Subject: Pneumatic gripper that also turns the part over

Hello,

We sell handling units from a catalogue to small builders of assembly machines. Many of them pick up a small part, turn it over and set it down, and today they bolt a gripper to a separate rotary unit. We want one compact pneumatic rotary gripper with two parallel jaws for that job.

It must hold a 0.5 kg part at a point 20 mm ahead of the jaws. Reckon with plain steel fingers, friction of 0.1 and a safety factor of 2. Each jaw opens 5 mm. The head turns 180 degrees in 0.3 s, with each end adjustable by at least 2 degrees either way, and users must be able to change it to 90 degrees. While gripping it should give at least 0.35 N m. The jaws together must stand a 300 N pull along the swivel axis. The outputs are for 6 bar, but the supply can reach 8. The air is filtered and the machines stand indoors.

Space is short. The body, without hose fittings, should stay within 60 x 50 mm, and the unit within 140 mm of length and 0.7 kg. With the jaws open, everything that turns must pass through a 65 mm circle. Hoses and switch leads must not move with the head.

Our customers' plates have two M4 threads 38 mm apart with 7 mm centring sleeves, and they mount from below or from behind. Their fingers take two M4 screws 8 mm apart. They use 4 mm hose and 4 mm round magnetic switches, and want to sense both movements.

We expect to sell 400 a year. This is a premium product: accuracy and life come before cost, though not at any price. We are a machining shop working from bar. Our mills have no rotary axis, and this volume won't pay for dies or moulds.

Regards,
Product management

## Design

**What the jaws and the head must deliver**

- Grip: 0.5 kg x 9.81 x 2 / 0.1 = 98 N, both jaws summed, at 6 bar.
- Swivel: 0.35 N m after friction, while gripping.
- Strength: 8 bar in every chamber, and 300 N along the axis.

**Design decisions**

1. **Both drives stand still.** The swivel piston, then the grip piston, lie in line behind the head. A rod through the hollow spindle works the jaws. The alternative is a grip piston in the head, fed through a rotary joint. Its two extra O-rings on the 13.9 mm journal cost 0.15 N m. It saves 0.07 N m elsewhere, but about 0.33 N m remains, which is too little.

2. **A helix turns the head.** A rack and pinion would lie across the body. With a 16 mm pinion, 180 degrees needs 25 mm of travel. Toothed length 25, travel 25, two piston heads of 6 and two end walls of 4 make 70 mm, over the 60 allowed. A piston on a four-start helix of 26 mm lead needs 13 mm, along the axis.

3. **Swivel bore 24 mm.** At 6 bar, 374 mm² gives 224 N, or 193 N after seal drag. With a 3.27 mm effective arm and the key's friction that makes 0.59 N m. Journal seals and grip thrust take 0.18, leaving 0.41 N m. A 22 mm bore would leave 0.28, and a 20 mm lead 0.25.

4. **One bronze piece is piston and nut.** It runs on a quenched and tempered 42CrMo4 spindle. At the rear end of travel 6.9 mm of helix still engages: 299 N / 62 mm² = 4.8 MPa at 8 bar. A steel key in the bore's wall stops rotation. It carries 83 N at 8 bar, and an acetal band on the piston passes that to the bore.

5. **One bearing takes all thrust.** At 8 bar the pistons give 299 and 251 N; with the 300 N pull that is 850 N. A double-row angular contact bearing, 12 x 24 x 10 with about 2.4 kN static rating, sits in the front cap, clamped on both rings. A 6800 in the partition supports the spindle's rear and lets it float axially.

6. **Grip bore 20 mm, wedge at 40 degrees.** The bore gives the unit its size number. Closing pull is 176 N, and after friction the jaws grip with 112 N. An 18 mm bore gives about 88 N, and a 45 degree wedge about 95; both fail. At 30 degrees the stroke grows from 6.26 to 9.09 mm, which lengthens both cylinder and head.

7. **Each jaw's tail is as wide as the head.** The tails lie one above the other in a T-slot, so 41 mm stays guided when open. Tails of half the width would keep 18 mm, and friction would cut the grip to about 93 N. The jaws are case-hardened 16MnCr5. Steel keeper plates form the slot's lips, so jaws and wedge can enter from the front as a pack. A tongue on each plate takes the pull: 150 N / (46 x 0.5 mm) = 6.5 MPa.

8. **The grip piston doesn't turn.** It floats between two bronze washers on a sleeve nut at the rod's end, with 0.1 mm of end play, while the rod turns inside it.

9. **Stops act on the head, not the piston.** A hardened dog meets one of two M4 screws 20.5 mm from the axis, so a turn of the screw is 2 degrees. With the screws at mid-setting the piston keeps at least 0.5 mm, or 7 degrees, in reserve; 3 degrees of trim use 0.2 mm of that. A second stop under the head is parked, or refitted for 90 degrees.

10. **Body 52 x 37 mm in three sections.** Cap, housing and cylinder are 6061-T6. Spigots centre the joints and dowels clock them. Side pockets give access to the rear mounting screws. Two slots along the top take the switches, which read a ring magnet on each piston.

**Air, hoses and leads**

- Four M5 push-in elbows for 4 mm hose sit on the right side. Plugged inlets on the left, top and rear allow other routes.
- Each swing uses 374 mm² x 13 mm = 4.9 cm³. The host's exhaust throttles set the speed.
- A non-return valve comes in the box, for the closing hose, close to the elbow. It traps the gripping air if the supply fails, and pressure in the opening line, taken from a tee, releases it. It also keeps the jaws shut after the machine has dumped its air, so it has a hand vent.
- A tab at the rear holds the switch leads; it comes off where a customer's plate covers the rear face. The unit has no other wiring.

**Making, at 400 a year from bar**

- Housing, cylinder, cap: milled flat bar, anodised. Pistons' tracks are anodised too; bearing seats and threads are masked.
- Head: milled 7075-T6, hard anodised, the guideway too. The coating narrows the guideway by 0.025 mm in all, so jaws and keeper plates are ground to suit.
- Spindle and swivel piston: turned, the helix chased with a form tool on the lathe, since the mills can't turn the work. This needs a run-out groove on the spindle and a run-out chamber in the nut.
- Partition and grip piston: turned 7075-T6, anodised.
- Rod, rod nut and stop screws: turned 42CrMo4. Nose screw and thrust washers: turned bronze. Bearing nut: turned stainless.
- Jaws and wedge: milled, case-hardened, ground, with reliefs for the wheel.
- Keeper plates and guide shoe: milled 42CrMo4; the plates are ground.
- Stop dog and quarter stop: milled O1 tool steel, hardened, ground.
- Bearing retainer: laser-cut stainless shim. Cable tab: milled acetal.
- Bought: bearings, O-rings, guide band, magnets, pins, plugs, elbows, non-return valve and its tee, screws, nuts and washers.

**Assembly**

1. Fit plugs, dowels and guide shoe to the housing.
2. Push in the swivel piston from behind, then wind in the spindle from the front.
3. Fit the cap with its bearing, then the head with its two cross pins. Tighten the nose screw to 3 N m.
4. Lay in the retainer and the partition with its bearing. Fit dog and quarter stop.
5. Push in jaw, wedge and jaw as a pack; slide in the keeper plates from the side.
6. Feed the rod in from behind. Fit washer, grip piston and rod nut; 0.8 N m tightens both rod threads.
7. Screw on the cylinder. Add stop screws, elbows and tab, set the stops, and test for leaks.

For service, open the non-return valve's hand vent first. The grip piston's seals are reached by taking off the cylinder and the rod nut, and the jaws by then unscrewing the rod and removing the keeper plates.

**Check against the brief**

| Target | Verdict |
|---|---|
| 0.5 kg at 20 mm | Not settled: 112 N against 98 by calculation, but an estimated 105 N with the wedge at the end of its play, only 7% over on assumed friction. To be measured at 6 bar; if it falls below 98, the grip bore must grow |
| 5 mm a jaw | Not shown yet: the nominal stroke is 5.25, and play in the rod nut and wedge takes about 0.06, which leaves 5.19. A nominal 5 would leave 4.94, so the partition's nose, which stops the grip piston, is 0.3 mm shorter than that needs: 0.3 x tan 40° = 0.25 mm more a jaw. But the tolerances of all lengths from nose to jaws add up: ±0.3 mm (ISO 2768-m) on the rod's 82 mm between shoulders can alone leave 4.94. These lengths need a tolerance sum and closer sizes before release, then a measurement on the first units |
| 180 degrees, ends ±2 | Met: ±3 |
| Change to 90 degrees | Met, by refitting one stop |
| 0.3 s | To be tested with a load |
| 0.35 N m | Met by calculation: 0.41 |
| 300 N pull | Met by calculation |
| 8 bar | To be tested |
| Body 60 x 50 | Met: 52 x 37, or 45.5 high with the tab |
| Length 140 | Met: 123.5 with the tab |
| Turning circle 65 | Met: 58.7, jaws open |
| 0.7 kg | Met by estimate: about 0.59, above my own aim of 0.52; to be weighed |
| Hoses and leads still | Met |
| Plates, fingers, hose, switches | Met in fit, with the tab off for a rear plate or for one underneath that reaches past the rear face; the switches' response to the magnets is to be tested |
| Premium cost, long life | Not costed; life to be tested. Accuracy isn't shown: the play of guides and bearings has to be summed at the fingers, and repeatability at the stops measured |

**Weak spots**

- Only trapped air holds the part if the supply fails; there is no spring behind the grip piston. Without the non-return valve in the closing hose nothing would hold it, and how long the valve holds has to be tested.
- The stops are steel on steel, without damping, so heavy parts need throttling. Whether 0.5 kg can then still turn in 0.3 s is open: the energy of the blow has to be worked out for both stops and their screws, and if it is too high, damped stops must replace them.
- Friction takes more than half of the ideal 0.93 N m, so the calculated torque has to be confirmed on a first unit.
- Beside the spindle's flats only 0.73 mm of steel is left over the nose screw's thread. The 2 kN clamp makes at most 40 MPa there (2,000 N / 50 mm²), but it needs a careful first inspection.
- The head sweeps below the mounting face, so a plate underneath must end behind it; product management has yet to say whether the customers' plates do. The tab hangs 8.5 mm below that face too.

The model that follows shows neither the hoses nor the valve that sits in one of them.

design.py (build123d, millimetres) builds the pieces and their assembly, and ends with product, the parts list, where each made piece names the folder of its shop programs. Its other words: bodies: what moves as one, the first standing still; joins: how the copies of a body hold; joints: a tree, each at 0 in the pose drawn; flexible: thin and springy; stops: copies that meet at the end of a range; loops: pins that close a linkage; couples: gears, screws, belts and cables; order: each copy with the way it comes from, and how far; show: about six seconds of the product at work; stands: false if it is held, hung or bolted down; mounted: what a wall, door or bench holds; along: threaded on before the wire is fixed; yearly: how many are made in a year; spec: the ratings, loads, sizes and flows of such a product; drives: what moves each axis; tools: tool points with their payload; tolerances: datums, sizes and fits that matter, by piece. Part 1 of 2:

FILE: design.py
"""Pneumatic rotary gripper, size 20: a 180 degree helical swivel drive and a two-jaw wedge gripper on one axis.

The swivel axis runs along y, jaws toward -y; y = 0 is the joint between front cap and swivel housing.
Milled pieces are drawn about that axis, turned pieces about their own z."""

from math import atan, cos, degrees, hypot, pi, radians, sin, sqrt, tan

from build123d import *


# Body section, common to cap, housing and cylinder
AXIS_Z = 27
BODY_W, BODY_H, BODY_CHAMFER = 52, 37, 3
SIDE, TOP = BODY_W / 2, BODY_H / 2
SLOT_X, SLOT_Z, SLOT_D, SLOT_MOUTH = 9.5, 16.4, 4.3, 3  # C-slots for 4 mm round cylinder switches
CORNER_X, CORNER_Z, CORNER_HOLE = 21, 14, 4.3
CORNERS = [(i * CORNER_X, k * CORNER_Z) for k in (1, -1) for i in (1, -1)]
# A spigot centres each joint of the body, and one dowel in a radial slot clocks it
DOWEL_X, DOWEL_D, DOWEL_L, DOWEL_DEPTH, DOWEL_DRILL_DEPTH, DOWEL_SLOT = 14, 3, 8, 4.5, 5.2, (4, 3.02)
FRONT_DOWEL, REAR_DOWEL = (DOWEL_X, -CORNER_Z), (-DOWEL_X, -CORNER_Z)
PIN_GRIP, REAM_STOCK = 0.02, 0.2  # an m6 pin holds in a hole reamed so much under its size
UPPER_HOLLOWS, UPPER_HOLLOW_D, LOWER_HOLLOW_D = [(15, 9.5), (-15, 9.5)], 7, 6  # lightening holes in the joint faces
MOUNT_X, MOUNT_HOLE = 19, 5
SLEEVE_D, SLEEVE_DEPTH = 7, 1.6  # H7 seats for 7 mm centring sleeves
POCKET_FROM, POCKET_TO, POCKET_R, POCKET_ANGLE = 31, 65, 4.5, 45
LEAD_IN, EDGE = 0.4, 0.3
PITCH = {2.5: 0.45, 3: 0.5, 4: 0.7, 5: 0.8, 8: 0.75, 25: 0.75}  # ISO metric: coarse to M5, fine above
DRILL_POINT = 140
LOBE_CORE = 0.7  # a six-lobe socket's core, as a part of its size

# Air ways
SWIVEL_PORTS, GRIP_PORTS = (20, 40.5), (49.8, 64)
PORT_Z, PORT_THREAD, PORT_DEPTH = -8.5, 5, 5.3  # M5 pneumatic ports
AIRWAY_D, AIRWAY_END_X, RISER_D = 2, 3, 1.6
PLUG_THREAD, PLUG_L, PLUG_DEPTH, PLUG_SINK = 3, 4, 4.8, 4.2  # set in with thread sealant
UPPER_X, UPPER_Z = 4.3, 13.6
LOWER_X, LOWER_Z = 6, -14.8
LOWER_D, TRANSFER_D, TRANSFER_DEPTH, UNDER_PLUG_DEPTH = 2.4, 4.5, 0.75, 5.5

# O-ring grooves: width and depth for cords of 1.5 and 1
CORD, GROOVE_W, GROOVE_H = 1.5, 2, 1.3
FINE_CORD, FINE_W, FINE_H = 1, 1.4, 0.8

# Swivel housing
HOUSING_L = 46
SWIVEL_BORE = 24
MOUTH_D, MOUTH_FROM = 24.5, 39.2  # wider than the piston seal, which passes the rear inlets untouched
HOLLOW_XS, HOLLOW_Z, HOLLOW_R, HOLLOW_DEPTHS = (17, 24.5), 10, 3, {1: 12, -1: 17.5}  # lightening pockets in the front face
FRONT_HOLLOW_DEPTH, REAR_HOLLOW_DEPTH = 18, 15
PILOT_D, PILOT_L = 23.96, 2.3
FACE_SEAL_D, FACE_SEAL_W = 31.6, 1.5
MOUNT_Y, RECESS_W, RECESS_DEPTH, MOUNT_SINK = 25.5, 10, 4, 6.6
FOOT_FROM, FOOT_TO, FOOT_CHAMFER = 16, 35, 1
CHAMFER_DEPTH, FOOT_RAMP = BODY_CHAMFER / sqrt(2), (BODY_CHAMFER - FOOT_CHAMFER) / sqrt(2)

# Guide screw, and the shoe that it draws into a half-round cradle in the bore's wall
GUIDE_Y, GUIDE_SEAT_D, GUIDE_THREAD = 17.5, 7.5, 4
GUIDE_SEAT_DEPTH, GUIDE_L, GUIDE_SEAL = 4, 14, (7, 4.5, 1)
SHOE_W, SHOE_X, SHOE_FACE, SHOE_FROM, SHOE_TO = 6, 11, 8.6, 2.5, 22

# Grip cylinder
CYLINDER_L = 25
REAR = HOUSING_L + CYLINDER_L
GRIP_BORE, GRIP_FLOOR, GRIP_MOUTH_D, GRIP_MOUTH_TO = 20, 68.5, 22, 51
CYLINDER_HOLLOW_DEPTH = 19
NOTCH_X, NOTCH_Z, NOTCH_DEPTH, NOTCH_R = 17, 10, 3.3, 4

# Cable tab
TAB_W, TAB_T, TAB_L, TAB_HOLE, TAB_SINK = 13, 3.5, AXIS_Z + LOWER_Z, 4.5, 9
TAB_SHOULDER, TAB_WAIST, TAB_BOSS_D, TAB_BOSS_H = 8, 11, 12.5, 1
TAB_TOP = TAB_T + TAB_BOSS_H
TAB_THREAD, TAB_SCREW_L, TAB_DEPTH, INLET_PLUG_AT = 4, 12, 13.5, 8.3

# Front cap
CAP_T, CAP_L, NECK_D, NECK_FILLET = 8, 15, 36, 2
LEDGE_UNDER, LEDGE_TOP, LEDGE_CHAMFER = 4, 10, 2
BAY_X, BAY_Y, BAY_R = 14, -5.3, 3
CAP_SEAT_D, CAP_SEAT_Y = 7.4, -2.2
CORNER_THREAD, CAP_SCREW_L, REAR_SCREW_L, CORNER_DEPTH = 4, 10, 30, 9.5
CHEESE_D, CHEESE_L, CHEESE_SOCKET = 7, 3.1, 3.9  # ISO 14580 M4, socket T20
# Double-row angular contact bearing 3901, C0 about 2.4 kN: it takes up to 850 N of both pistons and the load, either way
FRONT_BEARING, FRONT_BEARING_Y = (12, 24, 10), -12
THROAT_D, CAP_RELIEF_D, RELIEF_DEPTH, CAP_SEAL_Y = 14, 20.5, 0.4, -0.7

BEARING_NUT_THREAD, BEARING_NUT_L = 25, 3.5
BEARING_NUT_DEPTH, BEARING_NUT_TO, BEARING_NUT_SLOT = 3.5, -10.2, (2.5, 1)

# Stop screws
STOP_X, STOP_Y, STOP_THREAD, STOP_L, STOP_AF, STOP_HEX_L = 20.5, -11, 4, 14.5, 3.2, 2.5

# Spindle
SPINDLE_FROM, SPINDLE_TO = -21, 50.7
NOSE_D, JOURNAL_D, TRACK_D = 12.01, 13.9, 9.99
FLATS_AF, FLATS_TO = 9.46, -16.8
RUNOUT_FROM, HELIX_FROM, HELIX_TO, RUNOUT_D = PILOT_L, 7.8, 22.7, 10.4
UNDERCUT_W, UNDERCUT_R, NOSE_UNDERCUT_D, TRACK_UNDERCUT_D = 1.3, 0.5, 11.4, 9.4
ROD_BORE, ROD_BORE_FROM, ROD_WAY_D = 5.1, 38, 5.5

# Helix: a right-hand stub trapezoidal thread of four starts, steel in bronze; its flanks bear 6 MPa at most
LEAD, STARTS, FLANK_ANGLE, FLANK_PLAY, SWING = 26, 4, 15, 0.1, 180
HELIX_D, HELIX_ROOT_D, NUT_BORE, NUT_ROOT_D = 14, 10.6, 11, 14.4
HELIX_PITCH, HELIX_MEAN_D, SWIVEL_STROKE = LEAD / STARTS, (HELIX_D + NUT_BORE) / 2, LEAD * SWING / 360

# Swivel piston, measured from its front face; 0.5 of travel is left at each end of the swing
PISTON_Y, PISTON_L, PISTON_D = 2.8, 25.6, 23.6
COLLAR_D, COLLAR_L, SKIRT_D, SKIRT_L = 23, 7, 16.6, 19.8
NUT_L, CHAMBER_D, CHAMBER_TO, VENT_D = 15, 14.6, 20.5, 2.5
TRACK_HOLE, PISTON_SEAL_AT, TRACK_SEAL_AT = 10.2, 20.7, 21.5
KEYWAY_W, KEYWAY_FLOOR = SHOE_W + 0.06, 8.4
BAND_D, BAND_BORE, BAND_W, BAND_AT, BAND_GAP, BAND_PLAY = 23.98, 22, 2.5, 0.9, 7, 0.1
MAGNET_D, MAGNET_BORE, MAGNET_L, MAGNET_SEAT_D = 19, 14, 2, 13.9

# Partition; it and its retainer stand proud of their seats by the nip, so the cylinder's screws clamp them
PARTITION_Y, PARTITION_SEAT_D, PARTITION_D, PARTITION_L, PARTITION_NIP = 42.5, 26, 25.96, 5.9, 0.045
PARTITION_NOSE_D, PARTITION_NOSE_L, PARTITION_CONE_D, PARTITION_CONE_L = 16, 2.8, 21, 1.5
RETAINER_D, RETAINER_BORE, RETAINER_T = 25.8, 17, 0.5
RETAINER_Y = PARTITION_Y - RETAINER_T
PARTITION_SEALS, PARTITION_SEAL_AT = (1.2, 3.9), 5.9
REAR_BEARING, REAR_SEAT_D, PARTITION_RELIEF_D = (10, 19, 5), 18.99, 16.5  # 6800, open, in an M7 seat

# Grip piston, measured from its front face
JAW_STROKE, WEDGE_ANGLE = 5.25, 40  # 5 and a reserve for play and tolerances; the ramps' angle to the rod
GRIP_STROKE = JAW_STROKE / tan(radians(WEDGE_ANGLE))
GRIP_PISTON_Y = PARTITION_Y + PARTITION_L + PARTITION_NOSE_L + GRIP_STROKE
GRIP_PISTON_D, GRIP_PISTON_L, GRIP_SEAL_AT = 19.9, 7, 1.5
HUB_FROM, HUB_L, HUB_BORE, HUB_RECESS_D = 2.25, 3.5, 5, 10
THRUST_D, THRUST_T, THRUST_PLAY = 8.5, 1, 0.05

# Head
HEAD_W, HEAD_T, HEAD_REAR, HEAD_FRONT, HEAD_CHAMFER = 46, 22, -16, -40, 2.2
HEAD_NOSE_CHAMFER = 2
GUIDE_FLOOR, GUIDE_H = -26, 16
HARD_COAT = 0.025  # on the guideway too; half of it grows out of each face
STEP_X, STEP_Y, STEP_R, STEP_DEPTH = 15, -24, 2, 2
HEAD_BORE, HEAD_HUB_D = 12, 15  # a transition fit H7/m5 centres the head
CROSS_X, CROSS_Y, CROSS_SINK_D, CROSS_SINK_DEPTH = 6, -18.6, 4, 1
CROSS_PIN_D, CROSS_PIN_L = 2.5, 18  # the two pins straddle the spindle's flats with 0.04 of play; they clock the head, and the nose screw clamps it
SMALL_THREAD, SMALL_HOLE = 2.5, 2.7

# Nose screw
NOSE_THREAD, NOSE_SCREW_L, NOSE_DEPTH, NOSE_RELIEF = 8, 8, 9.5, (6.9, 1.3)
NOSE_SEAT_Y, NOSE_SEAT_D, NOSE_FLANGE_D, NOSE_FLANGE_T = -21.5, 15.5, 15, 2
BUSH_BORE, SPANNER_X, SPANNER_HOLE = 5, 5.4, 2

# Keeper plates
KEEPER_W = 8.5
KEEPER_X, KEEPER_Y, KEEPER_SCREW_L, KEEPER_SINK = 14, -35, 5, 4.7
TONGUE_W, TONGUE_H, TONGUE_PLAY, REBATE_PLAY = 6.5, 0.5, 0.025, 0.05

# Jaws
JAW_FRONT, JAW_BACK, JAW_T, JAW_CHAMFER = -48, -38.8, 11.5, 0.8
SLIDE_PLAY, LIFT_PLAY = 0.015, 0.015  # at each ground guide face, in the coated head: along the axis, and across the jaw's thickness
JAW_GAP, HOOK_RELIEF_W, HOOK_RELIEF_R = 0.1, 5, 0.2
FINGER_XS, FINGER_Y, FINGER_THREAD, FINGER_SINK = (5.8, 13.8), -43.2, 4, 5
FINGER_DEPTH, FINGER_END_DEPTH = 6, 4.5

# Wedge
WEDGE_REAR, WEDGE_L, WEDGE_W, WEDGE_T = -24, 8, 14, 5
LUG_Y, LUG_W, LUG_H, LUG_ROOM, LUG_RELIEF = WEDGE_REAR - WEDGE_L / 2, 2.97, 2, 0.15, (1, 0.15)
RAMP_W, RAMP_CHAMFER, WEDGE_PLAY, WEDGE_ROOM, RECESS_R = 3, 0.3, 0.05, 0.5, 2

# Rod and rod nut
ROD_D, ROD_THREAD, ROD_FRONT_L, ROD_REAR_L, ROD_SEAL_Y = 4.95, 3, 6.5, 6, 47
ROD_WASHER, ROD_PILOT = (9, 3.2, 1), (3.15, 0.8)  # DIN 7349
SLEEVE_NUT_D, SLEEVE_NUT_L = 4.97, HUB_L + 2 * (THRUST_T + THRUST_PLAY)
ROD_NUT_FLANGE_T, ROD_NUT_AF, ROD_NUT_HEX_L, ROD_NUT_DEPTH = 1.2, 5.5, 2.3, 6
ROD_NUT_Y = GRIP_PISTON_Y + HUB_FROM - THRUST_PLAY - THRUST_T
ROD_SHOULDER_Y = ROD_NUT_Y - ROD_WASHER[2]

# Stop dog, and the quarter stop that is parked under the head
DOG_SEAT_W, DOG_W, DOG_T, DOG_FROM, DOG_TO, DOG_R, DOG_SCREW_L = 5, 4.96, 4, -24, -9, 1.5, 8
DOG_DEPTH = 5
POST_Y, POST_END, POST_SCREW_L = -19.6, 24.5, 18
POST_SEAT_DEPTH, POST_LUG, POST_FILLET = 1.5, 10.5, 2
TOE_L, TOE_T, TOE_CHAMFER, TOE_ROOM = 11, 4, DOG_R, 0.2  # the chamfers clear the seat's round corners; parked, the toe's end stands free

# Push-in elbows M5 for 4 mm tube; each is swung about its port, from upright toward the rear
ELBOW_SWINGS = (179, 11, 181, -6)
STUD_L, STUD_COLLAR_D, STUD_COLLAR_L, STUD_AF, STUD_TOP, STUD_BORE = 4, 6.5, 2.2, 8, 6.5, 2.4
SPIGOT_D, SPIGOT_L = 4, 2
ELBOW_AXIS, ELBOW_NECK_D, ELBOW_D, ELBOW_STEP, ELBOW_L = 11, 5.8, 7.8, 6, 12
ELBOW_HUB_D, ELBOW_BEND_R, RIB_T, RIB_REACH, RIB_R = 7.4, 3, 0.8, 3.5, 5
COLLET_D, COLLET_RIM_D, COLLET_RIM_L, COLLET_FROM = 6.2, 7.2, 1, 8
BARB_D, BARB_FROM = 5.9, 7
RING_OVAL, RING_T, RING_TOP, RING_STEM_D, TUBE_D = (8.2, 9.5), 1.5, 15, 5.2, 4

X, Y, Z = Vector(1, 0, 0), Vector(0, 1, 0), Vector(0, 0, 1)


# Features

def across(y):
    """The plane square to the swivel axis at y, seen from the jaws."""
    return Plane.XZ.offset(-y)


def turned(profile, at=(0, 0, 0), way=Z, mode=Mode.ADD):
    """Revolves a profile of (diameter, distance) about the line from at along way."""
    frame = Plane(at, z_dir=way)
    with BuildSketch(Plane(at, x_dir=frame.x_dir, z_dir=-frame.y_dir)) as section:
        Polygon(*[(d / 2, s) for d, s in profile], align=None)
    revolve(section.sketch, Axis(at, way), mode=mode)


def bored(profile, at=(0, 0, 0), way=Z):
    turned([(0, profile[0][1]), *profile, (0, profile[-1][1])], at, way, Mode.SUBTRACT)


def point_length(d):
    return d / 2 / tan(radians(DRILL_POINT / 2))


def drilled(at, way, d, depth):
    turned([(0, 0), (d, 0), (d, depth), (0, depth + point_length(d))], at, way, Mode.SUBTRACT)


def countersunk(at, way, d):
    turned([(0, 0), (d, 0), (0, d / 2)], at, way, Mode.SUBTRACT)


def counterbored(at, way, d, depth):
    bored([(d, 0), (d, depth)], at, way)


def tapped(at, way, d, depth):
    drilled(at, way, d - PITCH[d], depth + 2 * PITCH[d])
    counterbored(at, way, d, depth)
    countersunk(at, way, d + LEAD_IN)


def dowel_hole(y, way, place):
    at = (place[0], y, place[1])
    drilled(at, way, DOWEL_D - REAM_STOCK, DOWEL_DRILL_DEPTH)
    counterbored(at, way, DOWEL_D - PIN_GRIP, DOWEL_DEPTH)
    countersunk(at, way, DOWEL_D + 2 * EDGE)


def dowel_slot(y, way, place):
    with BuildSketch(across(y)) as slot:
        with Locations(place):
            SlotOverall(*DOWEL_SLOT, rotation=degrees(atan(place[1] / place[0])))
    extrude(slot.sketch, DOWEL_DEPTH, dir=way, mode=Mode.SUBTRACT)


def rear_hollows(way, depth):
    """Lightening holes on either side of the joint between housing and cylinder."""
    for x, z in UPPER_HOLLOWS:
        drilled((x, HOUSING_L, z), way, UPPER_HOLLOW_D, depth)
    drilled((DOWEL_X, HOUSING_L, -CORNER_Z), way, LOWER_HOLLOW_D, depth)


def ring_groove(d_from, d_to, at, width, way=Z):
    turned([(d_from, at), (d_to, at), (d_to, at + width), (d_from, at + width)], way=way, mode=Mode.SUBTRACT)


def undercut(floor_d, at, width):
    """A groove with rounded corners in a shaft."""
    with BuildSketch(Plane.XZ) as section:
        with Locations((floor_d / 2, at)):
            Rectangle(floor_d, width, align=Align.MIN)
        fillet(section.vertices().group_by(Axis.X)[0], UNDERCUT_R)
    revolve(section.sketch, Axis.Z, mode=Mode.SUBTRACT)


def block(xs, ys, zs, mode=Mode.ADD):
    with Locations((min(xs), min(ys), min(zs))):
        Box(*(abs(b - a) for a, b in (xs, ys, zs)), align=Align.MIN, mode=mode)


def six_lobe(size):
    """A six-lobe socket of that size over its lobes."""
    with BuildSketch() as socket:
        Circle(LOBE_CORE * size / 2)
        for angle in (0, 60, 120):
            SlotOverall(size, size / 4.5, rotation=angle)
    return socket.sketch


def hexagon(af):
    with BuildSketch() as outline:
        RegularPolygon(af / 2, 6, major_radius=False)
    return outline.sketch


def sunk(outline, top, depth):
    extrude(Plane.XY.offset(top) * outline, -depth, mode=Mode.SUBTRACT)


def body_outline(lower=BODY_CHAMFER):
    half = [(SIDE - BODY_CHAMFER, TOP), (SIDE, TOP - BODY_CHAMFER), (SIDE, lower - TOP), (SIDE - lower, -TOP)]
    return half + [(-x, z) for x, z in reversed(half)]


def body_section(y_from, y_to, lower=BODY_CHAMFER):
    with BuildSketch(across(y_from)) as section:
        Polygon(*body_outline(lower), align=None)
    extrude(section.sketch, y_to - y_from, dir=Y)


def sensor_slots(y_from, y_to):
    with BuildSketch(across(y_from)) as slots:
        with Locations((SLOT_X, SLOT_Z), (-SLOT_X, SLOT_Z)):
            Circle(SLOT_D / 2)
            Rectangle(SLOT_MOUTH, SLOT_D, align=(Align.CENTER, Align.MIN))
    extrude(slots.sketch, y_to - y_from, dir=Y, mode=Mode.SUBTRACT)


def pocket_vee(side):
    """The vee round a rear mounting screw, in which its key swings: outer end of the floor, apex, outer end of the roof."""
    apex, out = MOUNT_X - POCKET_R / tan(radians(POCKET_ANGLE / 2)), SIDE + 2 * POCKET_R
    return [(side * out, -POCKET_R), (side * apex, -POCKET_R), (side * out, (out - apex) * tan(radians(POCKET_ANGLE)) - POCKET_R)]


def side_pockets(y_from, y_to):
    with BuildSketch(across(y_from)) as pockets:
        Polygon(*reversed(pocket_vee(1)), align=None)
        fillet(pockets.vertices().sort_by(Axis.X)[0], POCKET_R)
        mirror(about=Plane.YZ)
    extrude(pockets.sketch, y_to - y_from, dir=Y, mode=Mode.SUBTRACT)


def plug_hole(at, way, depth=PLUG_DEPTH):
    tapped(at, way, PLUG_THREAD, depth)
    countersunk(at, way, PLUG_SINK)


def air_station(y, top_x, bore):
    """One chamber's inlets: the port on the right and plugged ones on the left and on top, each drilled through to the bore."""
    tapped((SIDE, y, PORT_Z), -X, PORT_THREAD, PORT_DEPTH)
    plug_hole((-SIDE, y, PORT_Z), X)
    for side in (1, -1):
        drilled((side * SIDE, y, PORT_Z), -side * X, AIRWAY_D, SIDE - AIRWAY_END_X)
    plug_hole((top_x, y, TOP), -Z)
    drilled((top_x, y, TOP), -Z, RISER_D, TOP - bore / 2 + AIRWAY_D)


# The stationary body

HOUSING_FRONT_BORE = [(SWIVEL_BORE + 2 * EDGE, 0), (SWIVEL_BORE, EDGE)]
HOUSING_REAR_BORE = [(SWIVEL_BORE, MOUTH_FROM - (MOUTH_D - SWIVEL_BORE) / 2), (MOUTH_D, MOUTH_FROM), (MOUTH_D, RETAINER_Y), (PARTITION_SEAT_D, RETAINER_Y),
                     (PARTITION_SEAT_D, HOUSING_L - EDGE), (PARTITION_SEAT_D + 2 * EDGE, HOUSING_L)]
LOWER_WAYS = list(zip((LOWER_X, -LOWER_X), SWIVEL_PORTS))
UPPER_WAYS = list(zip((-UPPER_X, UPPER_X), GRIP_PORTS))


def make_swivel_housing():
    with BuildPart() as housing:
        body_section(0, HOUSING_L, FOOT_CHAMFER)
        # The lower chamfers stop short of the mounting foot
        for side in (1, -1):
            inward = Vector(-side, 0, 1)
            for end, foot, way in ((0, FOOT_FROM, 1), (HOUSING_L, FOOT_TO, -1)):
                with BuildSketch(Plane((side * SIDE, 0, -TOP), x_dir=inward, z_dir=inward.cross(Y))):
                    Polygon((0, end), (CHAMFER_DEPTH, end), (CHAMFER_DEPTH, foot - way * FOOT_RAMP), (0, foot + way * (CHAMFER_DEPTH - FOOT_RAMP)), align=None)
                extrude(amount=BODY_CHAMFER, both=True, mode=Mode.SUBTRACT)
        bored(HOUSING_FRONT_BORE + HOUSING_REAR_BORE, way=Y)
        sensor_slots(0, HOUSING_L)
        side_pockets(POCKET_FROM, HOUSING_L)
        for side, depth in HOLLOW_DEPTHS.items():
            with BuildSketch(across(0)):
                with Locations((side * sum(HOLLOW_XS) / 2, 0)):
                    RectangleRounded(HOLLOW_XS[1] - HOLLOW_XS[0], 2 * HOLLOW_Z, HOLLOW_R)
            extrude(amount=-depth, mode=Mode.SUBTRACT)
        drilled((-DOWEL_X, 0, -CORNER_Z), Y, LOWER_HOLLOW_D, FRONT_HOLLOW_DEPTH)
        rear_hollows(-Y, REAR_HOLLOW_DEPTH)
        # Mounting holes
        with BuildSketch(Plane.XY.offset(TOP)):
            with Locations((SIDE, MOUNT_Y), (-SIDE, MOUNT_Y)):
                SlotCenterToCenter(2 * (SIDE - MOUNT_X), RECESS_W)
        extrude(amount=-RECESS_DEPTH, mode=Mode.SUBTRACT)
        for x in (MOUNT_X, -MOUNT_X):
            drilled((x, MOUNT_Y, TOP), -Z, MOUNT_HOLE, BODY_H)
            countersunk((x, MOUNT_Y, TOP - RECESS_DEPTH), -Z, MOUNT_SINK)
            counterbored((x, MOUNT_Y, -TOP), Z, SLEEVE_D, SLEEVE_DEPTH)
        # Screws and dowels of cap and cylinder
        for y, way, dowel in ((0, Y, FRONT_DOWEL), (HOUSING_L, -Y, REAR_DOWEL)):
            for x, z in CORNERS:
                tapped((x, y, z), way, CORNER_THREAD, CORNER_DEPTH)
            dowel_hole(y, way, dowel)
        # Guide screw, and the shoe's cradle, whose end brings the shoe's thread in line with it
        counterbored((SIDE, GUIDE_Y, 0), -X, GUIDE_SEAT_D, GUIDE_SEAT_DEPTH)
        countersunk((SIDE, GUIDE_Y, 0), -X, GUIDE_SEAT_D + 2 * EDGE)
        counterbored((SIDE, GUIDE_Y, 0), -X, CORNER_HOLE, SIDE)
        counterbored((SHOE_X, 0, 0), Y, SHOE_W, SHOE_TO)
        # Ports, and the ways from the rear inlets
        for x, y in LOWER_WAYS:
            air_station(y, UPPER_X, SWIVEL_BORE)
            drilled((x, HOUSING_L, LOWER_Z), -Y, LOWER_D, HOUSING_L - y + LOWER_D)
            counterbored((x, HOUSING_L, LOWER_Z), -Y, TRANSFER_D, TRANSFER_DEPTH)
            plug_hole((x, y, -TOP), Z, UNDER_PLUG_DEPTH)
            drilled((x, y, -TOP), Z, RISER_D, TOP + PORT_Z)
    return housing.part


SEAT_TO = PARTITION_Y + PARTITION_L - PARTITION_NIP
CYLINDER_BORE = [(PARTITION_SEAT_D + 2 * EDGE, HOUSING_L), (PARTITION_SEAT_D, HOUSING_L + EDGE), (PARTITION_SEAT_D, SEAT_TO), (GRIP_MOUTH_D, SEAT_TO),
                 (GRIP_MOUTH_D, GRIP_MOUTH_TO), (GRIP_BORE, GRIP_MOUTH_TO + (GRIP_MOUTH_D - GRIP_BORE) / 2), (GRIP_BORE, GRIP_FLOOR)]


def make_grip_cylinder():
    with BuildPart() as cylinder:
        body_section(HOUSING_L, REAR)
        bored(CYLINDER_BORE, way=Y)
        sensor_slots(HOUSING_L, REAR)
        side_pockets(HOUSING_L, POCKET_TO)
        # Corner screws, their heads sunk in notches
        with BuildSketch(across(REAR)):
            with GridLocations(BODY_W, BODY_H, 2, 2):
                RectangleRounded(2 * (SIDE - NOTCH_X), 2 * (TOP - NOTCH_Z), NOTCH_R)
        extrude(amount=NOTCH_DEPTH, mode=Mode.SUBTRACT)
        for x, z in CORNERS:
            drilled((x, HOUSING_L, z), Y, CORNER_HOLE, CYLINDER_L)
        dowel_slot(HOUSING_L, Y, REAR_DOWEL)
        rear_hollows(Y, CYLINDER_HOLLOW_DEPTH)
        # Rear mounting holes
        for x in (MOUNT_X, -MOUNT_X):
            drilled((x, REAR, 0), -Y, MOUNT_HOLE, REAR - POCKET_TO)
            counterbored((x, REAR, 0), -Y, SLEEVE_D, SLEEVE_DEPTH)
            countersunk((x, REAR, 0), -Y, SLEEVE_D + 2 * LEAD_IN)
        # Ports and rear inlets; the tab's screw sits in one of them, over its plug
        for x, y in UPPER_WAYS:
            air_station(y, x, GRIP_BORE)
            plug_hole((x, REAR, UPPER_Z), -Y)
            drilled((x, REAR, UPPER_Z), -Y, AIRWAY_D, REAR - y + LEAD_IN)
        for x, _ in LOWER_WAYS:
            drilled((x, HOUSING_L, LOWER_Z), Y, PLUG_THREAD - PITCH[PLUG_THREAD], CYLINDER_L)
        plug_hole((-LOWER_X, REAR, LOWER_Z), -Y)
        tapped((LOWER_X, REAR, LOWER_Z), -Y, TAB_THREAD, TAB_DEPTH)
    return cylinder.part


SHOULDER_Y = FRONT_BEARING_Y + FRONT_BEARING[2]
BEARING_NUT_DRILL = BEARING_NUT_THREAD - PITCH[BEARING_NUT_THREAD]
SEAT_LEAD_IN = (BEARING_NUT_DRILL - FRONT_BEARING[1]) / 2
CAP_BORE = [(BEARING_NUT_DRILL, BEARING_NUT_TO), (FRONT_BEARING[1], BEARING_NUT_TO + SEAT_LEAD_IN), (FRONT_BEARING[1], SHOULDER_Y), (CAP_RELIEF_D, SHOULDER_Y),
            (CAP_RELIEF_D, SHOULDER_Y + RELIEF_DEPTH), (THROAT_D, SHOULDER_Y + RELIEF_DEPTH), (THROAT_D, PILOT_L - EDGE), (THROAT_D + 2 * EDGE, PILOT_L)]


def make_front_cap():
    with BuildPart() as cap:
        body_section(-CAP_L, 0)
        # The dog's path round the neck, under the ledge
        with BuildSketch(across(-CAP_T)) as path:
            with Locations((0, LEDGE_UNDER)):
                Rectangle(2 * BODY_W, BODY_H, align=(Align.CENTER, Align.MAX))
            Circle(NECK_D / 2, mode=Mode.SUBTRACT)
            fillet(path.vertices().group_by(Axis.Y)[-1].sort_by(Axis.X)[1:3], NECK_FILLET)
        extrude(amount=CAP_L - CAP_T, mode=Mode.SUBTRACT)
        # Bays for the stop screws' nuts
        with BuildSketch(Plane.XY.offset(LEDGE_TOP)):
            with Locations((BODY_W, -2 * CAP_L), (-BODY_W, -2 * CAP_L)):
                RectangleRounded(2 * (BODY_W - BAY_X), 2 * (2 * CAP_L + BAY_Y), BAY_R)
        extrude(amount=TOP, mode=Mode.SUBTRACT)
        nose = cap.faces().sort_by(Axis.Y)[0].edges()
        chamfer(nose.group_by(Axis.X)[0] + nose.group_by(Axis.X)[-1] + nose.group_by(Axis.Z)[-1], LEDGE_CHAMFER)
        sensor_slots(-CAP_L, 0)
        # Pilot, thread of the bearing nut, bearing seat and seal grooves
        turned([(0, 0), (PILOT_D, 0), (PILOT_D, PILOT_L - EDGE), (PILOT_D - 2 * EDGE, PILOT_L), (0, PILOT_L)], way=Y)
        counterbored((0, -CAP_L, 0), Y, BEARING_NUT_THREAD, BEARING_NUT_DEPTH)
        counterbored((0, -CAP_L, 0), Y, BEARING_NUT_DRILL, BEARING_NUT_TO + CAP_L)
        bored(CAP_BORE, way=Y)
        ring_groove(FACE_SEAL_D - 2 * FACE_SEAL_W, FACE_SEAL_D, -FINE_H, FINE_H, Y)
        ring_groove(JOURNAL_D, JOURNAL_D + 2 * GROOVE_H, CAP_SEAL_Y, GROOVE_W, Y)
        for x, z in CORNERS:
            drilled((x, 0, z), -Y, CORNER_HOLE, CAP_T)
            counterbored((x, CAP_SEAT_Y, z), -Y, CAP_SEAT_D, CAP_T)
        dowel_slot(0, -Y, FRONT_DOWEL)
        for x in (STOP_X, -STOP_X):
            counterbored((x, STOP_Y, LEDGE_TOP), -Z, STOP_THREAD, LEDGE_TOP - LEDGE_UNDER + NECK_FILLET)
    return cap.part


BEARING_NUT_OUTSIDE = [(BEARING_NUT_THREAD - 2 * LEAD_IN, 0), (BEARING_NUT_THREAD, LEAD_IN), (BEARING_NUT_THREAD, BEARING_NUT_L)]


def make_bearing_nut():
    """Clamps the front bearing's outer ring on the cap's shoulder; a pin key tightens it to 10 N m."""
    with BuildPart() as ring_nut:
        turned([(CAP_RELIEF_D, 0), *BEARING_NUT_OUTSIDE, (CAP_RELIEF_D, BEARING_NUT_L)])
        with BuildSketch(Plane.XY.offset(BEARING_NUT_L)):
            Rectangle(2 * BEARING_NUT_THREAD, BEARING_NUT_SLOT[0])
        extrude(amount=-BEARING_NUT_SLOT[1], mode=Mode.SUBTRACT)
    return ring_nut.part


TAB_FLANK = [(TAB_W / 2, 0), (TAB_W / 2, -TAB_SHOULDER), (TAB_WAIST / 2, -TAB_SHOULDER - 0.5), (TAB_W / 2, -TAB_L)]


def make_cable_tab():
    """A tie round its waist holds the switches' leads; it comes off where the machine's plate would cover it."""
    with BuildPart() as tab:
        with BuildSketch():
            Polygon(*[(-x, y) for x, y in TAB_FLANK], *reversed(TAB_FLANK), align=None)
            Circle(TAB_W / 2)
        extrude(amount=TAB_T)
        turned([(0, TAB_T), (TAB_BOSS_D, TAB_T), (TAB_BOSS_D - 2 * TAB_BOSS_H, TAB_TOP), (0, TAB_TOP)])
        drilled((0, 0, TAB_TOP), -Z, TAB_HOLE, TAB_TOP)
        countersunk((0, 0, TAB_TOP), -Z, TAB_SINK)
    return tab.part


STOP_PROFILE = [(STOP_THREAD - 1, 0), (STOP_THREAD, 0.5), (STOP_THREAD, STOP_L - LEAD_IN), (STOP_THREAD - 2 * LEAD_IN, STOP_L)]


def make_stop_screw():
    """The thread runs on over the hexagon's corners, so the lock nut goes on from above."""
    with BuildPart() as screw:
        turned([(0, 0), *STOP_PROFILE, (0, STOP_L)])
        with BuildSketch(Plane.XY.offset(STOP_L)):
            Circle(STOP_THREAD)
            add(hexagon(STOP_AF), mode=Mode.SUBTRACT)
        extrude(amount=-STOP_HEX_L, mode=Mode.SUBTRACT)
    return screw.part


def make_guide_shoe():
    """A fixed key: the swivel piston's keyway slides on it, and it takes the drive's reaction into the cradle."""
    with BuildPart() as shoe:
        with BuildSketch(across(SHOE_FROM)):
            with Locations((SHOE_X, 0)):
                Circle(SHOE_W / 2)
                Rectangle(SHOE_W, SHOE_W, align=(Align.MAX, Align.CENTER), mode=Mode.SUBTRACT)
                Rectangle(SHOE_X - SHOE_FACE, SHOE_W, align=(Align.MAX, Align.CENTER))
        extrude(amount=SHOE_FROM - SHOE_TO)
        chamfer(shoe.faces().sort_by(Axis.Y)[-1].edges(), LEAD_IN)
        counterbored((SHOE_FACE, GUIDE_Y, 0), X, GUIDE_THREAD, SHOE_W)
    return shoe.part


PARTITION_END = PARTITION_L + PARTITION_NOSE_L
PARTITION_OUTSIDE = [(PARTITION_D - EDGE, 0), (PARTITION_D, EDGE), (PARTITION_D, PARTITION_L - EDGE), (PARTITION_D - EDGE, PARTITION_L),
                     (PARTITION_CONE_D, PARTITION_L), (PARTITION_NOSE_D, PARTITION_L + PARTITION_CONE_L), (PARTITION_NOSE_D, PARTITION_END - EDGE), (PARTITION_NOSE_D - 2 * EDGE, PARTITION_END)]
PARTITION_INSIDE = [(REAR_SEAT_D + 2 * EDGE, 0), (REAR_SEAT_D, EDGE), (REAR_SEAT_D, REAR_BEARING[2]), (PARTITION_RELIEF_D, REAR_BEARING[2]),
                    (PARTITION_RELIEF_D - 2 * EDGE, REAR_BEARING[2] + EDGE), (TRACK_HOLE, REAR_BEARING[2] + EDGE), (TRACK_HOLE, PARTITION_END)]


def make_partition():
    """Parts the two drives, centres the cylinder on the housing and carries the rear bearing."""
    with BuildPart() as partition:
        turned(PARTITION_OUTSIDE + PARTITION_INSIDE[::-1])
        for at in PARTITION_SEALS:
            ring_groove(PARTITION_SEAT_D - 2 * FINE_H, PARTITION_SEAT_D, at, FINE_W)
        ring_groove(TRACK_D, TRACK_D + 2 * GROOVE_H, PARTITION_SEAL_AT, GROOVE_W)
    return partition.part


def make_bearing_retainer():
    """Lies between the housing's shoulder and the partition, and keeps the rear bearing in its seat."""
    return ring(RETAINER_D, RETAINER_BORE, RETAINER_T)


# The swivel drive

SPINDLE_FRONT = [(NOSE_D - 2 * LEAD_IN, SPINDLE_FROM), (NOSE_D, SPINDLE_FROM + LEAD_IN), (NOSE_D, SHOULDER_Y), (JOURNAL_D - LEAD_IN, SHOULDER_Y),
                 (JOURNAL_D, SHOULDER_Y + 2 * EDGE), (JOURNAL_D, HELIX_FROM)]
SPINDLE_REAR = [(HELIX_D, HELIX_FROM), (HELIX_D, HELIX_TO - LEAD_IN), (HELIX_D - 2 * LEAD_IN, HELIX_TO), (TRACK_D, HELIX_TO),
                (TRACK_D, SPINDLE_TO - EDGE), (TRACK_D - 2 * EDGE, SPINDLE_TO)]
# Where a groove of the spindle, and one of the piston, passes +x
HELIX_START = (RUNOUT_FROM + HELIX_FROM) / 2
NUT_START = HELIX_START + HELIX_PITCH / 2 - PISTON_Y
ROOT_W = (HELIX_PITCH + FLANK_PLAY) / 2 - (HELIX_MEAN_D - HELIX_ROOT_D) * tan(radians(FLANK_ANGLE))


def helical_groove(root_d, open_d, start):
    """One turn of a groove of the helix, from +x at start."""
    open_w = ROOT_W + abs(open_d - root_d) * tan(radians(FLANK_ANGLE))
    with BuildPart() as groove:
        with BuildLine() as path:
            Helix(LEAD, LEAD, HELIX_MEAN_D / 2, center=(0, 0, start))
        with BuildSketch(Plane.XZ):
            Polygon((root_d / 2, start - ROOT_W / 2), (open_d / 2, start - open_w / 2), (open_d / 2, start + open_w / 2), (root_d / 2, start + ROOT_W / 2), align=None)
        sweep(path=path.line, is_frenet=True)
    return groove.part


def make_spindle():
    """Quenched and tempered bar: nothing is hardened after the helix is cut, so its flanks stay true."""
    groove = helical_groove(HELIX_ROOT_D, HELIX_D + 2 * LEAD_IN, HELIX_START)
    with BuildPart() as spindle:
        turned([(ROD_BORE, SPINDLE_FROM), *SPINDLE_FRONT, *SPINDLE_REAR, (ROD_BORE, SPINDLE_TO)])
        drilled((0, 0, SPINDLE_FROM), Z, ROD_WAY_D, ROD_BORE_FROM - SPINDLE_FROM)
        tapped((0, 0, SPINDLE_FROM), Z, NOSE_THREAD, NOSE_DEPTH)
        countersunk((0, 0, SPINDLE_TO), -Z, ROD_BORE + 2 * LEAD_IN)
        undercut(NOSE_UNDERCUT_D, SHOULDER_Y - UNDERCUT_W, UNDERCUT_W)
        undercut(RUNOUT_D, RUNOUT_FROM, HELIX_FROM - RUNOUT_FROM)
        undercut(TRACK_UNDERCUT_D, HELIX_TO, UNDERCUT_W)
        with PolarLocations(0, STARTS):
            add(groove, mode=Mode.SUBTRACT)
        # Flats, open to the front, which slide in between the head's two pins
        for side in (1, -1):
            block((side * FLATS_AF / 2, side * NOSE_D), (-NOSE_D, NOSE_D), (SPINDLE_FROM, FLATS_TO), Mode.SUBTRACT)
    return spindle.part


PISTON_HEAD_TO, VENT_AT = PISTON_L - MAGNET_L, (NUT_L + SKIRT_L) / 2
PISTON_OUTSIDE = [(COLLAR_D - 2 * EDGE, 0), (COLLAR_D, EDGE), (COLLAR_D, SKIRT_L), (PISTON_D, SKIRT_L + EDGE), (PISTON_D, PISTON_HEAD_TO - EDGE)]
PISTON_BACK = [(PISTON_D - 2 * EDGE, PISTON_HEAD_TO), (MAGNET_SEAT_D, PISTON_HEAD_TO), (MAGNET_SEAT_D, PISTON_L - EDGE), (MAGNET_SEAT_D - 2 * EDGE, PISTON_L)]
PISTON_INSIDE = [(NUT_BORE + 2 * LEAD_IN, 0), (NUT_BORE, LEAD_IN), (NUT_BORE, CHAMBER_TO), (TRACK_HOLE, CHAMBER_TO + LEAD_IN), (TRACK_HOLE, PISTON_L)]
KEYWAY_FLANK = [(KEYWAY_W / 2 + LEAD_IN, 0), (KEYWAY_W / 2, LEAD_IN), (KEYWAY_W / 2, COLLAR_L)]


def make_swivel_piston():
    """Piston and nut in one piece of bronze. The band on its collar takes the shoe's side force, and its head stays 0.2 clear of the bore."""
    groove = helical_groove(NUT_ROOT_D, NUT_BORE - LEAD_IN, -LEAD)
    end = (NUT_L + CHAMBER_TO) / 2
    with BuildPart() as piston:
        turned(PISTON_OUTSIDE + PISTON_BACK + PISTON_INSIDE[::-1])
        ring_groove(SKIRT_D, SWIVEL_BORE, COLLAR_L, SKIRT_L - COLLAR_L)
        ring_groove(BAND_BORE, SWIVEL_BORE, BAND_AT, BAND_W + BAND_PLAY)
        ring_groove(SWIVEL_BORE - 2 * GROOVE_H, SWIVEL_BORE, PISTON_SEAL_AT, GROOVE_W)
        ring_groove(TRACK_D, TRACK_D + 2 * GROOVE_H, TRACK_SEAL_AT, GROOVE_W)
        # The nut's grooves run out in a chamber, which the vent opens to the air in front of the head
        ring_groove(TRACK_HOLE, CHAMBER_D, NUT_L, CHAMBER_TO - NUT_L)
        with Locations((0, 0, end)):
            with PolarLocations(0, STARTS, 360 * (end - NUT_START) / LEAD):
                add(groove, mode=Mode.SUBTRACT)
        counterbored((-SKIRT_D, 0, VENT_AT), X, VENT_D, 2 * SKIRT_D)
        # Two keyways with flared mouths: one runs on the shoe, the other lets the air past the band
        for side in (1, -1):
            with BuildSketch(Plane.YZ.offset(side * KEYWAY_FLOOR)):
                Polygon(*KEYWAY_FLANK, *[(-y, z) for y, z in reversed(KEYWAY_FLANK)], align=None)
            extrude(amount=side * SWIVEL_BORE / 2, mode=Mode.SUBTRACT)
    return piston.part


# The grip drive

GRIP_HEAD_TO = GRIP_PISTON_L - MAGNET_L
GRIP_PISTON_OUTSIDE = [(GRIP_PISTON_D - 2 * EDGE, 0), (GRIP_PISTON_D, EDGE), (GRIP_PISTON_D, GRIP_HEAD_TO - EDGE)]
GRIP_PISTON_BACK = [(GRIP_PISTON_D - 2 * EDGE, GRIP_HEAD_TO), (MAGNET_SEAT_D, GRIP_HEAD_TO), (MAGNET_SEAT_D, GRIP_PISTON_L - EDGE), (MAGNET_SEAT_D - 2 * EDGE, GRIP_PISTON_L)]
STEM_SEAL_D = SLEEVE_NUT_D + 2 * FINE_H


def make_grip_piston():
    with BuildPart() as piston:
        turned([(HUB_BORE, 0), *GRIP_PISTON_OUTSIDE, *GRIP_PISTON_BACK, (HUB_BORE, GRIP_PISTON_L)])
        ring_groove(GRIP_BORE - 2 * GROOVE_H, GRIP_BORE, GRIP_SEAL_AT, GROOVE_W)
        counterbored((0, 0, 0), Z, HUB_RECESS_D, HUB_FROM)
        counterbored((0, 0, HUB_FROM), Z, STEM_SEAL_D, FINE_W)
        counterbored((0, 0, HUB_FROM + HUB_L), Z, HUB_RECESS_D, GRIP_PISTON_L)
    return piston.part


def ring(outside, bore, length):
    with BuildPart() as plain:
        with BuildSketch():
            Circle(outside / 2)
            Circle(bore / 2, mode=Mode.SUBTRACT)
        extrude(amount=length)
    return plain.part


def make_thrust_washer():
    return ring(THRUST_D, HUB_BORE, THRUST_T)


ROD_FROM, ROD_TO = WEDGE_REAR - ROD_FRONT_L, ROD_SHOULDER_Y + ROD_REAR_L
ROD_PILOT_TO = ROD_SHOULDER_Y + ROD_PILOT[1]
ROD_FRONT = [(ROD_THREAD - 2 * LEAD_IN, ROD_FROM), (ROD_THREAD, ROD_FROM + LEAD_IN), (ROD_THREAD, WEDGE_REAR), (ROD_D - EDGE, WEDGE_REAR), (ROD_D, WEDGE_REAR + LEAD_IN)]
ROD_REAR = [(ROD_D, ROD_SHOULDER_Y), (ROD_PILOT[0], ROD_SHOULDER_Y), (ROD_PILOT[0], ROD_PILOT_TO), (ROD_THREAD, ROD_PILOT_TO),
            (ROD_THREAD, ROD_TO - LEAD_IN), (ROD_THREAD - 2 * LEAD_IN, ROD_TO)]
ROD_RELIEF_D, ROD_RELIEF_W = 2.3, 1


def make_rod():
    """Quenched and tempered bar; a pilot centres the washer on its rear shoulder."""
    with BuildPart() as rod:
        turned([(0, ROD_FROM), *ROD_FRONT, *ROD_REAR, (0, ROD_TO)])
        ring_groove(ROD_BORE - 2 * FINE_H, ROD_BORE, ROD_SEAL_Y, FINE_W)
        for at in (WEDGE_REAR - ROD_RELIEF_W, ROD_PILOT_TO):
            ring_groove(ROD_RELIEF_D, ROD_BORE, at, ROD_RELIEF_W)
    return rod.part


ROD_NUT_HEX_AT = SLEEVE_NUT_L + ROD_NUT_FLANGE_T
ROD_NUT_OUTSIDE = [(SLEEVE_NUT_D - EDGE, 0), (SLEEVE_NUT_D, LEAD_IN), (SLEEVE_NUT_D, SLEEVE_NUT_L), (THRUST_D, SLEEVE_NUT_L)]


def make_rod_nut():
    """A blind sleeve nut that bottoms on the rod's washer, so its length alone sets the piston's end play.
    Its hexagon tightens both of the rod's threads to 0.8 N m: 160 MPa on its end, 430 MPa in the rod's reliefs."""
    with BuildPart() as sleeve:
        turned([(0, 0), *ROD_NUT_OUTSIDE, (THRUST_D, ROD_NUT_HEX_AT), (0, ROD_NUT_HEX_AT)])
        extrude(Plane.XY.offset(ROD_NUT_HEX_AT) * hexagon(ROD_NUT_AF), ROD_NUT_HEX_L)
        tapped((0, 0, 0), Z, ROD_THREAD, ROD_NUT_DEPTH)
    return sleeve.part


NOSE_SCREW_OUTSIDE = [(NOSE_THREAD - 2 * LEAD_IN, -NOSE_SCREW_L), (NOSE_THREAD, LEAD_IN - NOSE_SCREW_L), (NOSE_THREAD, 0), (NOSE_FLANGE_D, 0), (NOSE_FLANGE_D, NOSE_FLANGE_T)]


def make_nose_screw():
    """Clamps the head and the bearing's inner ring on the spindle's shoulder (3 N m, 2 kN). Its bore is the rod's front bush, which centres the wedge."""
    with BuildPart() as screw:
        turned([(BUSH_BORE, -NOSE_SCREW_L), *NOSE_SCREW_OUTSIDE, (BUSH_BORE, NOSE_FLANGE_T)])
        ring_groove(NOSE_RELIEF[0], NOSE_THREAD, -NOSE_RELIEF[1], NOSE_RELIEF[1])
        countersunk((0, 0, -NOSE_SCREW_L), Z, BUSH_BORE + 2 * LEAD_IN)
        for x in (SPANNER_X, -SPANNER_X):
            counterbored((x, 0, 0), Z, SPANNER_HOLE, NOSE_FLANGE_T)
    return screw.part


RAMP_TURN = 90 - WEDGE_ANGLE


def make_wedge():
    """Pushed forward, its lower lug drives the right jaw out and its upper lug the left.
    The lugs' couple goes into the blade's ground faces, which bear on the floors of the jaws' recesses; their play lets the rod's bush alone place the wedge."""
    with BuildPart() as wedge:
        block((-WEDGE_W / 2, WEDGE_W / 2), (WEDGE_REAR - WEDGE_L, WEDGE_REAR), (-WEDGE_T / 2, WEDGE_T / 2))
        chamfer(wedge.edges().filter_by(Axis.Y), EDGE)
        for face in (1, -1):
            with BuildSketch(Plane.XY.offset(face * WEDGE_T / 2)):
                with Locations((0, LUG_Y)):
                    Rectangle(2 * WEDGE_L, LUG_W, rotation=-face * RAMP_TURN)
                    Rectangle(WEDGE_W, WEDGE_L, mode=Mode.INTERSECT)
            extrude(amount=face * LUG_H)
            # Reliefs for the grinding wheel at the lug's root
            with BuildSketch(Plane.XY.offset(face * WEDGE_T / 2)):
                with Locations(Location((0, LUG_Y), -face * RAMP_TURN)):
                    with GridLocations(0, LUG_W + LUG_RELIEF[0], 1, 2):
                        Rectangle(2 * WEDGE_W, LUG_RELIEF[0])
            extrude(amount=-face * LUG_RELIEF[1], mode=Mode.SUBTRACT)
        counterbored((0, WEDGE_REAR, 0), -Y, ROD_THREAD, WEDGE_L)
        countersunk((0, WEDGE_REAR, 0), -Y, ROD_THREAD + LEAD_IN)
    return wedge.part


# The head

DOG_FLOOR = HEAD_W / 2 - DOG_T
POST_FLOOR = HEAD_T / 2 - POST_SEAT_DEPTH
KEEPER_TO, TONGUE_GROOVE_W = HEAD_FRONT + KEEPER_W, TONGUE_W + TONGUE_PLAY + HARD_COAT
TOE_SEAT_L, HEEL_SEAT_L = TOE_L + (DOG_SEAT_W - DOG_W) / 2, DOG_SEAT_W / 2 + DOG_R

def make_head():
    with BuildPart() as head:
        with BuildSketch(across(HEAD_REAR)) as section:
            Rectangle(HEAD_W, HEAD_T)
            chamfer(section.vertices(), HEAD_CHAMFER)
        extrude(amount=HEAD_REAR - HEAD_FRONT)
        with BuildSketch(Plane.YZ):
            with Locations((HEAD_FRONT, HEAD_T / 2), (HEAD_FRONT, -HEAD_T / 2)):
                RegularPolygon(HEAD_NOSE_CHAMFER, 4)
        extrude(amount=HEAD_W, both=True, mode=Mode.SUBTRACT)
        # The jaws' guideway with its lead-in, and the grooves for the keeper plates' tongues
        block((-HEAD_W, HEAD_W), (HEAD_FRONT, GUIDE_FLOOR), (-GUIDE_H / 2, GUIDE_H / 2), Mode.SUBTRACT)
        with BuildSketch(Plane.YZ):
            with Locations((HEAD_FRONT, GUIDE_H / 2), (HEAD_FRONT, -GUIDE_H / 2)):
                RegularPolygon(LEAD_IN, 4)
            with Locations((KEEPER_TO, 0)):
                Rectangle(TONGUE_GROOVE_W, GUIDE_H + 2 * TONGUE_H, align=(Align.MAX, Align.CENTER))
        extrude(amount=HEAD_W, both=True, mode=Mode.SUBTRACT)
        # Hub, which bears on the front bearing's inner ring, and bore
        turned([(0, HEAD_REAR), (HEAD_HUB_D, HEAD_REAR), (HEAD_HUB_D, FRONT_BEARING_Y), (0, FRONT_BEARING_Y)], way=Y)
        bored([(HEAD_BORE, GUIDE_FLOOR), (HEAD_BORE, FRONT_BEARING_Y - EDGE), (HEAD_BORE + 2 * EDGE, FRONT_BEARING_Y)], way=Y)
        counterbored((0, GUIDE_FLOOR, 0), Y, NOSE_SEAT_D, NOSE_SEAT_Y - GUIDE_FLOOR)
        for x in (CROSS_X, -CROSS_X):
            counterbored((x, CROSS_Y, HEAD_T / 2), -Z, CROSS_PIN_D - PIN_GRIP, HEAD_T)
            counterbored((x, CROSS_Y, HEAD_T / 2), -Z, CROSS_SINK_D, CROSS_SINK_DEPTH)
        for face in (1, -1):
            # Steps that let a spanner reach the stop screws' nuts
            with BuildSketch(Plane.XY.offset(face * HEAD_T / 2)):
                with Locations((HEAD_W / 2, HEAD_REAR), (-HEAD_W / 2, HEAD_REAR)):
                    RectangleRounded(HEAD_W - 2 * STEP_X, 2 * (HEAD_REAR - STEP_Y), STEP_R)
            extrude(amount=-face * STEP_DEPTH, mode=Mode.SUBTRACT)
            for side in (1, -1):
                drilled((side * KEEPER_X, KEEPER_Y, face * HEAD_T / 2), -face * Z, SMALL_HOLE, KEEPER_SCREW_L)
                countersunk((side * KEEPER_X, KEEPER_Y, face * HEAD_T / 2), -face * Z, KEEPER_SINK)
        # Seat of the stop dog
        with BuildSketch(Plane.YZ.offset(-HEAD_W / 2)):
            with Locations((HEAD_REAR, 0)):
                RectangleRounded(2 * (HEAD_REAR - DOG_FROM), DOG_SEAT_W, DOG_R)
        extrude(amount=DOG_T, mode=Mode.SUBTRACT)
        tapped((-DOG_FLOOR, CROSS_Y, 0), X, SMALL_THREAD, DOG_DEPTH)
        # Seat of the quarter stop: its toe lies in the forward leg when parked, and in the left leg in use
        with BuildSketch(Plane.XY.offset(-HEAD_T / 2)):
            with Locations((HEEL_SEAT_L, POST_Y)):
                RectangleRounded(HEEL_SEAT_L + TOE_SEAT_L, DOG_SEAT_W, DOG_R, align=(Align.MAX, Align.CENTER))
            with Locations((0, POST_Y)):
                RectangleRounded(DOG_SEAT_W, TOE_SEAT_L + TOE_ROOM, DOG_R, align=(Align.CENTER, Align.MAX))
        extrude(amount=POST_SEAT_DEPTH, mode=Mode.SUBTRACT)
        tapped((0, POST_Y, -POST_FLOOR), Z, SMALL_THREAD, DOG_DEPTH)
    return head.part


KEEPER_UNDER = JAW_T / 2 + LIFT_PLAY + HARD_COAT / 2
KEEPER_OUTLINE = [(HEAD_W / 2, HEAD_FRONT), (HEAD_W / 2, KEEPER_TO - LEAD_IN), (HEAD_W / 2 - LEAD_IN, KEEPER_TO),
                  (LEAD_IN - HEAD_W / 2, KEEPER_TO), (-HEAD_W / 2, KEEPER_TO - LEAD_IN), (-HEAD_W / 2, HEAD_FRONT)]


def make_keeper_plate():
    """The lip of the T-slot, behind which a jaw's hook runs. Its tongue slides sideways into the head's groove, which locates it and takes the jaw's pull."""
    with BuildPart() as plate:
        with BuildSketch(Plane.XY.offset(KEEPER_UNDER)):
            Polygon(*KEEPER_OUTLINE, align=None)
        extrude(amount=GUIDE_H / 2 + TONGUE_H - KEEPER_UNDER)
        with BuildSketch(Plane.XZ):
            with Locations((HEAD_W / 2, KEEPER_UNDER), (-HEAD_W / 2, KEEPER_UNDER)):
                RegularPolygon(EDGE, 4)
        extrude(amount=-HEAD_FRONT, mode=Mode.SUBTRACT)
        block((-HEAD_W, HEAD_W), (HEAD_FRONT, KEEPER_TO - TONGUE_W), (GUIDE_H / 2 - REBATE_PLAY, GUIDE_H), Mode.SUBTRACT)
        for x in (KEEPER_X, -KEEPER_X):
            counterbored((x, KEEPER_Y, KEEPER_UNDER), Z, SMALL_THREAD, KEEPER_SCREW_L)
    return plate.part


HOOK_FROM, HOOK_TO, HOOK_H = KEEPER_TO + SLIDE_PLAY, GUIDE_FLOOR - SLIDE_PLAY, GUIDE_H / 2 - LIFT_PLAY - HARD_COAT / 2
TAIL_FROM, TAIL_FACE = JAW_BACK + JAW_GAP, -LIFT_PLAY / 2
RECESS_XS = (-WEDGE_W / 2 - WEDGE_ROOM - JAW_STROKE, WEDGE_W / 2 + WEDGE_ROOM)
RECESS_FLOOR = WEDGE_T / 2 + WEDGE_PLAY
RAMP_FLOOR = WEDGE_T / 2 + LUG_H + LUG_ROOM


def make_jaw():
    """The right jaw, whose tail fills the lower half of the guideway; turned over it is the left one.
    While it grips, the wedge presses it flat on its keeper plate and on the head's wall with about 40 N, which takes up the guide's play."""
    with BuildPart() as jaw:
        with BuildSketch(Plane.YZ):
            Polygon((JAW_FRONT, JAW_T / 2), (JAW_FRONT, -JAW_T / 2), (HOOK_FROM, -JAW_T / 2), (HOOK_FROM, -HOOK_H), (HOOK_TO - EDGE, -HOOK_H),
                    (HOOK_TO, EDGE - HOOK_H), (HOOK_TO, TAIL_FACE), (JAW_BACK, TAIL_FACE), (JAW_BACK, JAW_T / 2), align=None)
        extrude(amount=HEAD_W / 2, both=True)
        block((-HEAD_W, 0), (JAW_FRONT, TAIL_FROM), (-JAW_T, JAW_T), Mode.SUBTRACT)
        # Relief for the keeper screws' tips, and for the grinding wheel at the hook's root
        with BuildSketch(Plane.YZ):
            with Locations((HOOK_FROM, HOOK_RELIEF_R - JAW_T / 2)):
                RectangleRounded(HOOK_RELIEF_W, HOOK_H - JAW_T / 2, HOOK_RELIEF_R, align=Align.MAX)
        extrude(amount=HEAD_W, both=True, mode=Mode.SUBTRACT)
        chamfer(jaw.faces().sort_by(Axis.Y)[0].edges().sort_by(Axis.X)[-1], JAW_CHAMFER)
        chamfer(jaw.faces().sort_by(Axis.Y)[0].edges().sort_by(Axis.X)[:-1], EDGE)
        # Room for the wedge, and the ramp for its lug
        with BuildSketch() as recess:
            with Locations((RECESS_XS[0], TAIL_FROM)):
                Rectangle(RECESS_XS[1] - RECESS_XS[0], GUIDE_FLOOR - TAIL_FROM, align=Align.MIN)
            fillet(recess.vertices().group_by(Axis.Y)[0].sort_by(Axis.X)[-1], RECESS_R)
        extrude(amount=-RECESS_FLOOR, mode=Mode.SUBTRACT)
        with BuildSketch():
            with Locations((0, LUG_Y)):
                Rectangle(HEAD_W, RAMP_W, rotation=RAMP_TURN)
        extrude(amount=-RAMP_FLOOR, mode=Mode.SUBTRACT)
        along = X.rotate(Axis.Z, RAMP_TURN)
        with BuildSketch(Plane((0, LUG_Y, -RECESS_FLOOR), x_dir=Z.cross(along), z_dir=along)):
            with GridLocations(RAMP_W, 0, 2, 1):
                RegularPolygon(RAMP_CHAMFER, 4)
        extrude(amount=HEAD_W / 2, both=True, mode=Mode.SUBTRACT)
        # Threads for the user's finger
        for x in FINGER_XS:
            tapped((x, JAW_FRONT, 0), Y, FINGER_THREAD, FINGER_DEPTH)
            countersunk((x, JAW_FRONT, 0), Y, FINGER_SINK)
        tapped((HEAD_W / 2, FINGER_Y, 0), -X, FINGER_THREAD, FINGER_END_DEPTH)
    return jaw.part


def make_stop_dog():
    """Lies in the head's side and reaches back under the stop screws; its screw hole is the origin."""
    with BuildPart() as dog:
        with BuildSketch() as outline:
            with Locations((0, DOG_FROM + JAW_GAP - CROSS_Y)):
                Rectangle(DOG_W, DOG_TO - DOG_FROM - JAW_GAP, align=(Align.CENTER, Align.MIN))
            fillet(outline.vertices().group_by(Axis.Y)[0], DOG_R)
        extrude(amount=DOG_T)
        drilled((0, 0, DOG_T), -Z, SMALL_HOLE, DOG_T)
    return dog.part


POST_L, POST_NECK = POST_END - POST_FLOOR, DOG_FLOOR - POST_FLOOR
POST_OUTLINE = [(-DOG_W / 2, 0), (DOG_W / 2, 0), (DOG_W / 2, POST_NECK), (POST_LUG, POST_NECK), (POST_LUG, POST_L), (-DOG_W / 2, POST_L)]
